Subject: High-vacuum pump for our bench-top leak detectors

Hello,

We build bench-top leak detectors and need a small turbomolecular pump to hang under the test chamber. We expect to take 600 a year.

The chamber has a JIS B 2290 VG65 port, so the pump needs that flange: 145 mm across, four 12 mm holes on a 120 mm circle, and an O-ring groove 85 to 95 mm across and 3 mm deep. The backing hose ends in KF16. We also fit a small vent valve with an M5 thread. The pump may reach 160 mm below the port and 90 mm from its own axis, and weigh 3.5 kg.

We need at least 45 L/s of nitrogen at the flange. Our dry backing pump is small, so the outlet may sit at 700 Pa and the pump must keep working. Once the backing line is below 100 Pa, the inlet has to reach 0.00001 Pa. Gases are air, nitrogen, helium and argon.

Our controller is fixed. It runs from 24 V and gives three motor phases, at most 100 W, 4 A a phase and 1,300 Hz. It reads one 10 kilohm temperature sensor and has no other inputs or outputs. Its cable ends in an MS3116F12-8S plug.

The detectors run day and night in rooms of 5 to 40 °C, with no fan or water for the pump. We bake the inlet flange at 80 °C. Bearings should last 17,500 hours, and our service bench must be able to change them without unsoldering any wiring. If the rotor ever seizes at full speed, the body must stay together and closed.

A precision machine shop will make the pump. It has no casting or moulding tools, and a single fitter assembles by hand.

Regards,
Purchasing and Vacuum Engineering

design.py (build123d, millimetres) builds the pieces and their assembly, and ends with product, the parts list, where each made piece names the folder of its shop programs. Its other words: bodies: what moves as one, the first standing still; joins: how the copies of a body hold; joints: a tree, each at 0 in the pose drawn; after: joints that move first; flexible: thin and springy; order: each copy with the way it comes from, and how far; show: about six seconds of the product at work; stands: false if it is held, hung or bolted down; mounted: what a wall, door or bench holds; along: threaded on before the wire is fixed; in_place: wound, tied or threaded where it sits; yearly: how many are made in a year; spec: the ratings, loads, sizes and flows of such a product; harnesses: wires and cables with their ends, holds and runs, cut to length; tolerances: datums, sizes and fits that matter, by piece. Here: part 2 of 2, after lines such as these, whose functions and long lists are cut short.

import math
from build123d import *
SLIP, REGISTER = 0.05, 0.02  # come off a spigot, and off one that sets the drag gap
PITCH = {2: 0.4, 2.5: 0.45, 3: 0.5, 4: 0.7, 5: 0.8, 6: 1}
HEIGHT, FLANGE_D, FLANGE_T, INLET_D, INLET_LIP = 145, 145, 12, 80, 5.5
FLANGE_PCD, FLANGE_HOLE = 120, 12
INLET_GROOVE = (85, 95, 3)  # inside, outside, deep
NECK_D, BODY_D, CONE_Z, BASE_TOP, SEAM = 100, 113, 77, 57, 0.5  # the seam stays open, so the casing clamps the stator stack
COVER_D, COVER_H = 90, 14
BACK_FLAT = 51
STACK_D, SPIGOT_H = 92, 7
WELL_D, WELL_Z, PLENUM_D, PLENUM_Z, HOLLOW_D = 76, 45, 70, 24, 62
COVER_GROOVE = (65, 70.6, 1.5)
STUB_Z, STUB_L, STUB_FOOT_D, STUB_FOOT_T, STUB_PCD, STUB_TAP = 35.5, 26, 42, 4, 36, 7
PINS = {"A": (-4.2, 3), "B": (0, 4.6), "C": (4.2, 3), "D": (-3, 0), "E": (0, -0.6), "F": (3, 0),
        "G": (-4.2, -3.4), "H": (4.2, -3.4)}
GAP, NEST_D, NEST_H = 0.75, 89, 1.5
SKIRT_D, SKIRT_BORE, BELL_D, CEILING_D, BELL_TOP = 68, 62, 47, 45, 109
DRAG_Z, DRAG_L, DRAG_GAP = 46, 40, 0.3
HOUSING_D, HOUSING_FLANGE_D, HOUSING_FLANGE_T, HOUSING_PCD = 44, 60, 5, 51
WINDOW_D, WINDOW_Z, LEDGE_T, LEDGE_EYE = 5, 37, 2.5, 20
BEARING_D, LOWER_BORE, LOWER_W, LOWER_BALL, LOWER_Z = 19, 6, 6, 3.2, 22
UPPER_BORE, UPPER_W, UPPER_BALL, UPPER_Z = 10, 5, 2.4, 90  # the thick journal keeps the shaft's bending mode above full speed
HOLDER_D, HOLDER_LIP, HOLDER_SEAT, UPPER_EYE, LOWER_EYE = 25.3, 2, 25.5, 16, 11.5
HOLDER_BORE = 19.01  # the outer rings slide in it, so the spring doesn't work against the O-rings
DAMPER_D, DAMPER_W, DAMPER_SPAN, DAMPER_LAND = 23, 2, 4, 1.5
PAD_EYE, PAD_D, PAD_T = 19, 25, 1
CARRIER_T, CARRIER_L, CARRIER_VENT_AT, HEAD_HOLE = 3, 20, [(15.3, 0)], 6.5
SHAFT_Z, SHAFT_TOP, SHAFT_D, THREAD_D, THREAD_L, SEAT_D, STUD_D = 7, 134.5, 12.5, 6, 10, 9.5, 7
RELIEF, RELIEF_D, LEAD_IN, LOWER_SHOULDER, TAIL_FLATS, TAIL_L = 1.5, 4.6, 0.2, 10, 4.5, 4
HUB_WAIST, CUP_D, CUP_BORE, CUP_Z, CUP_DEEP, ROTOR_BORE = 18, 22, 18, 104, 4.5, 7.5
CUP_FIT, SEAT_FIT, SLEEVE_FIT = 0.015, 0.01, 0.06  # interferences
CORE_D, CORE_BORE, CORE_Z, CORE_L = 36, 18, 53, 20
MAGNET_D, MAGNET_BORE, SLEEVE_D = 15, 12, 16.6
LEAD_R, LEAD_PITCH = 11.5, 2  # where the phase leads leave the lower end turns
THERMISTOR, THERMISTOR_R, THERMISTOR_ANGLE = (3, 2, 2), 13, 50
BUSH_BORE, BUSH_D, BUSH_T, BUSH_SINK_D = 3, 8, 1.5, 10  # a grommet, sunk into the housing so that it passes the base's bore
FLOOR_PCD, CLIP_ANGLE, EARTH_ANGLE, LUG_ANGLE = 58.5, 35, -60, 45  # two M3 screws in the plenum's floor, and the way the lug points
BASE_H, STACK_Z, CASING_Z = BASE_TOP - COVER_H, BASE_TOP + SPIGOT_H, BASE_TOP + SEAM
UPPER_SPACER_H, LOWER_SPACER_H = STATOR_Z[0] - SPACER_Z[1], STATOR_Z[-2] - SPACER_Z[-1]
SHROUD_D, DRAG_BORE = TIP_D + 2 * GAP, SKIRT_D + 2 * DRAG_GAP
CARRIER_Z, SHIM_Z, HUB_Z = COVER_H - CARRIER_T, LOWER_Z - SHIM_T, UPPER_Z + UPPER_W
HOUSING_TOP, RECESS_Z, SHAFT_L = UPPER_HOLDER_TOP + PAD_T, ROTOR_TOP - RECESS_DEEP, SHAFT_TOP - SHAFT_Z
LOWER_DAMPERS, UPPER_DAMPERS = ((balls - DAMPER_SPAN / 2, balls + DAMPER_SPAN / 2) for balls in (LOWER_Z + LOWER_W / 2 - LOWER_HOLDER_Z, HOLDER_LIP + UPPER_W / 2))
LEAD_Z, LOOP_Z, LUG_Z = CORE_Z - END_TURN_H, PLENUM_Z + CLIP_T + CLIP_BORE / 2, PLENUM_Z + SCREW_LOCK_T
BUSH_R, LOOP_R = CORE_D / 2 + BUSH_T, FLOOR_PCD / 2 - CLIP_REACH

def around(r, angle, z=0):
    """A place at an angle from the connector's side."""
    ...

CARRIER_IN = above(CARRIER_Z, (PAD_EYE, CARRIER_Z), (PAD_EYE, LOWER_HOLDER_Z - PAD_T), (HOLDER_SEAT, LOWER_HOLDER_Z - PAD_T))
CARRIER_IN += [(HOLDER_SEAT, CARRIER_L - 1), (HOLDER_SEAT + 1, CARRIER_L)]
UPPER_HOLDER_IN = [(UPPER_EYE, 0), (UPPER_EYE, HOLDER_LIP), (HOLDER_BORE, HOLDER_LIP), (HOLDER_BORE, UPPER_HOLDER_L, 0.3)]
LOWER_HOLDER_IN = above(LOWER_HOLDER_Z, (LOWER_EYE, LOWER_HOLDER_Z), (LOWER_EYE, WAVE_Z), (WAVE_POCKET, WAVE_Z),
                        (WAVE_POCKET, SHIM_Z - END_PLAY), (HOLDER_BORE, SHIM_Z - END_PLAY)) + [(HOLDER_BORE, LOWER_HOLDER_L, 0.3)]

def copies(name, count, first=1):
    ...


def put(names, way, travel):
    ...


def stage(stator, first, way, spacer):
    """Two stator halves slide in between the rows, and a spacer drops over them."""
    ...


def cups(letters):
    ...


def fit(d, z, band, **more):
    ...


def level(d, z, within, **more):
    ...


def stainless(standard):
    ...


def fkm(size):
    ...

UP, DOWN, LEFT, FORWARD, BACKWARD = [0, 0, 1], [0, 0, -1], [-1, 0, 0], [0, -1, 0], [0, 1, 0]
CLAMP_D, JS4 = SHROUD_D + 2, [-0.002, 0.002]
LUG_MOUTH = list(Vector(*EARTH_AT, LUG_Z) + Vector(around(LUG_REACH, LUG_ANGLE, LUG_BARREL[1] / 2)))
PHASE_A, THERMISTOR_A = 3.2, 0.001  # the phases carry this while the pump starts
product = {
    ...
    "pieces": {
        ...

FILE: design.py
        "Earth lug": {"bought": "bare crimp ring terminal M3, 0.5-1.5 mm2, nickel-plated", "material": "copper", "finish": "nickel", "grams": 0.5},
        # Silicone stays soft at 1,150 Hz, which keeps both critical speeds of the mounts under 45,000 rpm.
        "Damping ring": {"bought": "ORING 23x1.5", "material": "silicone", "finish": "red rubber"},
        "Port O-ring": fkm("19x1.5"),
        "Casing O-ring": fkm("89x2"),
        "Cover O-ring": fkm("65x2"),
        "Rotor nut": stainless("ISO4032 M6"),
        "Dowel": stainless("ISO2338 5x20"),
        "Vent screw": stainless("ISO7380 M5x8"),  # eased half a turn, it lets air in slowly along its thread
        "Rotor washer": stainless("ISO7089 M6"),
        "Nut lock washer": stainless("ribbed conical safety washer S6, 6.4 x 10 x 0.7") | {"grams": 0.25},
        "Screw lock washer": stainless("ribbed conical safety washer S3, 3.2 x 5.5 x 0.45") | {"grams": 0.05},
        "Block washer": stainless("ISO7089 M5"),
        "Spring washer": stainless("spring lock washer M5, DIN 127 B, 5.1 x 9.2 x 1.2") | {"grams": 0.4},
        "Block bolt": stainless("ISO4017 M5x20"),
        "Connector screw": stainless("ISO7045 M2.5x8"),
        "Stub screw": stainless("ISO4762 M3x10"),
        "Casing screw": stainless("ISO4762 M4x50"),
        "Cover screw": stainless("ISO4762 M4x16"),
        "Housing screw": stainless("ISO4762 M3x10"),
        "Clip screw": stainless("ISO4762 M3x6"),
        "Earth screw": stainless("ISO4762 M3x6"),
        "Vented screw": stainless("vented socket cap screw M3 x 8, ISO 4762 with a 0.8 hole through") | {"grams": 0.8, "threads": [
            {"male": True, "d": 3, "pitch": PITCH[3], "from": [0, 0, 0], "to": [0, 0, -8]}]},
    },
    "bodies": {"frame": ["Base-1"], "rotor": ["Shaft-1", "Rotor-1", "Rotor hub-1", "Rotor washer-1", "Rotor nut-1", "Shaft nut-1", "Nut lock washer-1",
                                              "Magnet-1", "Magnet sleeve-1", "Lower bearing inner-1", "Upper bearing inner-1"]},
    "joins": [
        ["Rotor hub-1", "Shaft-1", "press"], ["Rotor-1", "Rotor hub-1", "press"],  # both cold: the hub on the bench, the rotor drawn in by its nut
        *[[dowel, "Base-1", "press"] for dowel in copies("Dowel", 4)],
        ["Magnet-1", "Shaft-1", "glue"], ["Magnet sleeve-1", "Magnet-1", "press"],
        ["Lower bearing inner-1", "Shaft-1", "press"], ["Upper bearing inner-1", "Shaft-1", "press"], ["Wire bush-1", "Motor housing-1", "snap"],
        ["Motor core-1", "Motor housing-1", "glue"], ["Thermistor-1", "Winding-1", "glue"],  # vacuum epoxy
        ["Winding-1", "Motor core-1", "glue"],  # wound through the slots and impregnated
        *[[part, "Connector insert-1", "glue"] for part in ["Connector-1", *copies("Connector pin", len(PINS))]],  # glass fused to metal, as sold
    ],
    "joints": [{"name": "rotor", "type": "hinge", "on": "frame", "moves": "rotor", "at": [0, 0, UPPER_Z], "axis": DOWN}],
    # All wiring lies in the backing vacuum: silver-plated copper in PTFE, tied with PTFE-glass lacing tape, the flux washed off
    # A PVDF shrink sleeve covers each solder joint, and the spare cups A and H
    "harnesses": [
        # The phase leads are soldered to the coils and laced into the end turns, which takes their strain.
        # One more tie, against the grommet's outer face, keeps them from sliding in toward the shaft
        {"name": "Motor leads", "after": "Thermistor-1",
         "ends": {"winding": {"on": "Winding-1", "by": "solder", "at": around(LEAD_R, 0, LEAD_Z), "out": DOWN, "row": [1, 0, 0], "pitch": LEAD_PITCH},
                  "ntc": {"on": "Thermistor-1", "by": "lead", "at": around(THERMISTOR_R, THERMISTOR_ANGLE, LEAD_Z - THERMISTOR[2]), "out": DOWN,
                          "row": around(1, THERMISTOR_ANGLE + 90), "pitch": 1},
                  "socket": cups("EDFBC")},
         "holds": {"bush": {"by": "Wire bush-1", "at": around(BUSH_R - BUSH_T / 2, 0, WINDOW_Z), "along": FORWARD, "after": "Wire bush-1"},
                   "clip": {"by": "Lead clip-1", "at": around(LOOP_R, CLIP_ANGLE, LOOP_Z), "along": around(1, CLIP_ANGLE - 90), "after": "Clip screw-1"}},
         "runs": [["winding", 11, "bush"],
                  {"via": ["ntc", 18, "bush"], "cover": "twisted"},
                  # This loop lets the connector stand 45 mm off for soldering; the clip then keeps it off the rotor's skirt, any way up.
                  {"via": ["bush", 44, around(LOOP_R + 2, 15, WINDOW_Z), around(LOOP_R, CLIP_ANGLE + 5, WINDOW_Z),
                           around(LOOP_R + 1, CLIP_ANGLE + 22, (WINDOW_Z + LOOP_Z) / 2), "clip"], "cover": "white ties"},
                  {"via": ["clip", 35, "socket"], "cover": "white ties"}],
         "wires": [["U", "winding.1", "socket.D", "AWG20 PTFE red", PHASE_A],
                   ["V", "winding.2", "socket.E", "AWG20 PTFE white", PHASE_A],
                   ["W", "winding.3", "socket.F", "AWG20 PTFE blue", PHASE_A],
                   ["NTC1", "ntc.1", "socket.B", "AWG26 PTFE yellow", THERMISTOR_A],
                   ["NTC2", "ntc.2", "socket.C", "AWG26 PTFE yellow", THERMISTOR_A]]},
        # The earth lead is soldered on with the others, and goes in lug first as the connector is seated.
        {"name": "Earth lead", "after": "Port O-ring-1",
         "ends": {"socket": cups("G"),
                  "base": {"on": "Earth screw-1", "drawn": "Earth lug-1", "by": "ring M3", "at": LUG_MOUTH, "out": around(1, LUG_ANGLE), "row": UP, "after": "Earth screw-1"}},
         "runs": [["socket", 35, "base"]],
         "wires": [["PE", "socket.G", "base.1", "AWG20 PTFE green-yellow"]]},
    ],
    "order": [
        {"put": ["Base-1"]},
        put(copies("Dowel", 4), UP, 20),
        {"group": "wound core", "steps": [{"put": ["Motor core-1"]}, {"put": ["Winding-1"], "in_place": "wound"}, put("Thermistor-1", DOWN, 10)]},
        {"group": "motor", "steps": [{"put": ["Motor housing-1"]}, put("@wound core", DOWN, 75), put("Wire bush-1", FORWARD, 10)]},
        put("@motor", DOWN, 90),  # its leads go ahead through the notch, then out by the connector's passage
        put(copies("Screw lock washer", 4), DOWN, 10),
        put(copies("Housing screw", 4), DOWN, 25),
        {"group": "lower mount", "steps": [
            {"put": ["Spring holder-1"]}, put("Damping ring-1", DOWN, 10), put("Damping ring-2", UP, 10), put("Wave spring-1", UP, 15),
            put("Preload shim-1", UP, 15), put(["Lower bearing inner-1", "Lower bearing outer-1"], UP, 15)]},
        {"group": "carrier", "steps": [{"put": ["Bearing carrier-1"]}, put("Damping pad-1", UP, 20), put("@lower mount", UP, 20)]},
        put("@carrier", DOWN, 25),
        put(copies("Screw lock washer", 4, first=5), DOWN, 10),
        put(copies("Vented screw", 4), DOWN, 20),
        {"group": "sleeved magnet", "steps": [{"put": ["Magnet-1"]}, put("Magnet sleeve-1", DOWN, 25)]},
        {"group": "upper mount", "steps": [{"put": ["Bearing holder-1"]}, put("Damping ring-3", UP, 10), put("Damping ring-4", DOWN, 10)]},
        {"group": "spindle", "steps": [
            {"put": ["Shaft-1"]}, put("@sleeved magnet", DOWN, 70),  # these two are balanced together
            put(["Upper bearing inner-1", "Upper bearing outer-1"], UP, 50), put("@upper mount", UP, 50),
            put("Damping pad-2", UP, 45), put("Bearing retainer-1", UP, 45), put("Rotor hub-1", UP, 45)]},
        put("@spindle", UP, 100),
        put("Shaft nut-1", DOWN, 20),  # it draws the lower bearing onto its journal
        put(copies("Screw lock washer", 3, first=9), UP, 10),
        put(copies("Vented screw", 3, first=5), UP, 20),
        put("Port O-ring-1", FORWARD, 10),
        put(["Connector-1", "Connector insert-1", *copies("Connector pin", len(PINS))], FORWARD, 20),  # soldered outside, through its O-ring
        put(copies("Connector screw", 4), FORWARD, 25),
        put("Lead clip-1", UP, 80),  # the slack is drawn back and clipped through the open well, with tweezers and a long hexagon driver
        put(copies("Screw lock washer", 2, first=12), UP, 80),
        put("Clip screw-1", UP, 80),
        put("Earth lug-1", UP, 10),  # the ribbed washer under it bites into the bare base
        put("Screw lock washer-14", UP, 80),
        put("Earth screw-1", UP, 80),
        put("Drag stator-1", UP, 85),
        put("Rotor-1", UP, 85),
        put("Rotor washer-1", UP, 20),
        put("Nut lock washer-1", UP, 20),
        put("Rotor nut-1", UP, 20),
        *stage("Lower stator", 5, FORWARD, "Lower spacer-3"),
        *stage("Lower stator", 3, LEFT, "Lower spacer-2"),
        *stage("Lower stator", 1, BACKWARD, "Lower spacer-1"),
        *stage("Upper stator", 3, LEFT, "Upper spacer-2"),
        *stage("Upper stator", 1, BACKWARD, "Upper spacer-1"),
        put("Casing O-ring-1", UP, 85),
        put("Casing-1", UP, 90),
        put(copies("Casing screw", 4), DOWN, 55),
        put("Cover O-ring-1", DOWN, 15),
        put("Cover-1", DOWN, 20),
        put(copies("Cover screw", 4), DOWN, 25),
        put("Port O-ring-2", BACKWARD, 10),
        put("Exhaust stub-1", BACKWARD, 20),
        put(copies("Stub screw", 4), BACKWARD, 35),
        put("Block O-ring-1", LEFT, 20),
        put("Side block-1", LEFT, 20),
        put(copies("Block washer", 4), LEFT, 10),
        put(copies("Spring washer", 4), LEFT, 10),
        put(copies("Block bolt", 4), LEFT, 30),
        put("Vent O-ring-1", LEFT, 10),
        put("Vent screw-1", LEFT, 15),
        # The finished pump is trimmed in two planes, through the inlet and under the cover; its vented trim screws differ from pump to pump and are left out
    ],
    "show": [{"move": {"rotor": 90}, "seconds": 2}, {"move": {"rotor": 1080}, "seconds": 4, "steady": True}],
    "stands": False, "mounted": ["Casing-1"],  # it runs only when bolted on by its inlet flange; in store it stands on its cover
    "tolerances": {
        # The stack's heights add up at the seam and in the blade gaps; its rings slide into the casing and onto each other.
        **{name: {"datums": [[CLAMP_D / 2, 0, 0]], "features": [
            level(CLAMP_D, high, 0.02), fit(STACK_D - 2 * SLIP, 1, "h8"), fit(NEST_D, -NEST_H / 2, "H8"), fit(NEST_D - 2 * SLIP, high - NEST_H / 2, "h8")]}
           for name, high in (("Upper spacer", UPPER_SPACER_H), ("Lower spacer", LOWER_SPACER_H))},
        "Casing": {"features": [fit(STACK_D, CONE_Z - CASING_Z, "H8"), level(INLET_GROOVE[0] + 2, HEIGHT - CASING_Z - INLET_GROOVE[2], 0.05, ra=0.8)]},
        "Cover": {"features": [level(COVER_GROOVE[0] + 2, COVER_H - COVER_GROOVE[2], 0.05, ra=0.8)]},
        # Two registers and the holders' seats centre the skirt in the drag stator.
        "Base": {"features": [fit(WELL_D, BASE_H, "H7"), fit(HOUSING_D, PLENUM_Z - COVER_H - 2, "H7"), fit(STACK_D - 2 * SLIP, BASE_H + 1, "h8")]},
        "Drag stator": {"features": [fit(WELL_D, 5, "h6"), fit(DRAG_BORE, 7, "H7", position=0.02)]},
        "Motor housing": {"datums": [[CORE_D / 2 + 2, 0, 0], [HOUSING_D / 2, 0, PLENUM_Z - COVER_H - 2]], "features": [
            fit(HOUSING_D, PLENUM_Z - COVER_H - 2, "h6"), fit(CORE_D, 5, "H7"), fit(HOLDER_SEAT, UPPER_Z - COVER_H, "H7", position=0.03),
            level(HOLDER_SEAT + 4, HOUSING_TOP - COVER_H, 0.05)]},
        "Bearing carrier": {"datums": [[CORE_D / 2 + 2, 0, CARRIER_T], [CORE_D / 2, 0, CARRIER_L / 2]], "features": [
            fit(CORE_D, CARRIER_L / 2, "h6"), fit(HOLDER_SEAT, CARRIER_L / 2, "H7", position=0.02), level(PAD_EYE + 2, CARRIER_IN[1][1], 0.05)]},
        **{name: {"datums": [[PAD_EYE / 2, 0, 0]], "features": [
            fit(HOLDER_BORE, dampers[0] + DAMPER_W, "JS6"), fit(HOLDER_D, dampers[0] + DAMPER_W, "js7"), fit(DAMPER_D, dampers[0], "js9"), level(BEARING_D - 1, inside[-2][1], 0.05)]}
           for name, inside, dampers in (("Bearing holder", UPPER_HOLDER_IN, UPPER_DAMPERS), ("Spring holder", LOWER_HOLDER_IN, LOWER_DAMPERS))},
        # Hub, rotor and sleeve grip at both ends of their bands; the journals are light fits, whose rings the nuts clamp.
        "Shaft": {"datums": [[SHAFT_D / 2 - 0.5, 0, UPPER_Z - SHAFT_Z]], "features": [
            *[fit(d, z + 3 - SHAFT_Z, JS4) for d, z in ((LOWER_BORE, LOWER_Z), (UPPER_BORE, UPPER_Z), (SEAT_D, HUB_Z))],
            level(LOWER_SHOULDER - 2, LOWER_Z + LOWER_W - SHAFT_Z, 0.03)]},
        "Rotor hub": {"datums": [[SHAFT_D / 2 - 0.5, 0, 0], [SEAT_D / 2, 0, 3]], "features": [
            fit(SEAT_D, 3, "JS5"), fit(CUP_BORE, CUP_Z + 2 - HUB_Z, "JS5", position=0.01), level(CUP_BORE - 4, CUP_Z - HUB_Z, 0.01)]},
        "Rotor": {"features": [fit(CUP_BORE, CUP_Z + 2 - DRAG_Z, [-0.006, 0.006]), fit(SKIRT_D, DRAG_L / 2, "h7", position=0.03)]},
        "Magnet sleeve": {"features": [fit(MAGNET_D - SLEEVE_FIT, CORE_L / 2, "H7")]},
    },
    "spec": {
        "mates": [["Casing-1", "JIS B 2290 VG65 flange", [0, 0, HEIGHT], UP], ["Casing-1", f"PCD {FLANGE_PCD}"],
                  ["Exhaust stub-1", "KF16 flange", [0, BACK_FLAT + STUB_L, STUB_Z], BACKWARD], ["Side block-1", "M5"], ["Connector-1", "MIL-DTL-26482 shell 12"]],
        "vacuum": ["Casing-1", "Base-1", "Cover-1", "Exhaust stub-1", "Side block-1"],
        "mbar": 5e-8, "bar": 1, "bake_c": 80, "meets": ["N2", "air", "He", "Ar"], "range_c": [5, 40],  # the 1 bar presses from outside
        # 24 V feeds a separate, fused three-phase controller; 80 W is drawn only while starting
        "rpm": 69000, "volts": 24, "watts": 80, "grams": 3000, "hot": {"Winding-1": 80}, "size": [FLANGE_D, None, HEIGHT],
        "flows": [{"of": "air", "in": [30, 0, HEIGHT - 2], "out": [0, BACK_FLAT + STUB_L - 4, STUB_Z]}],
    },
}
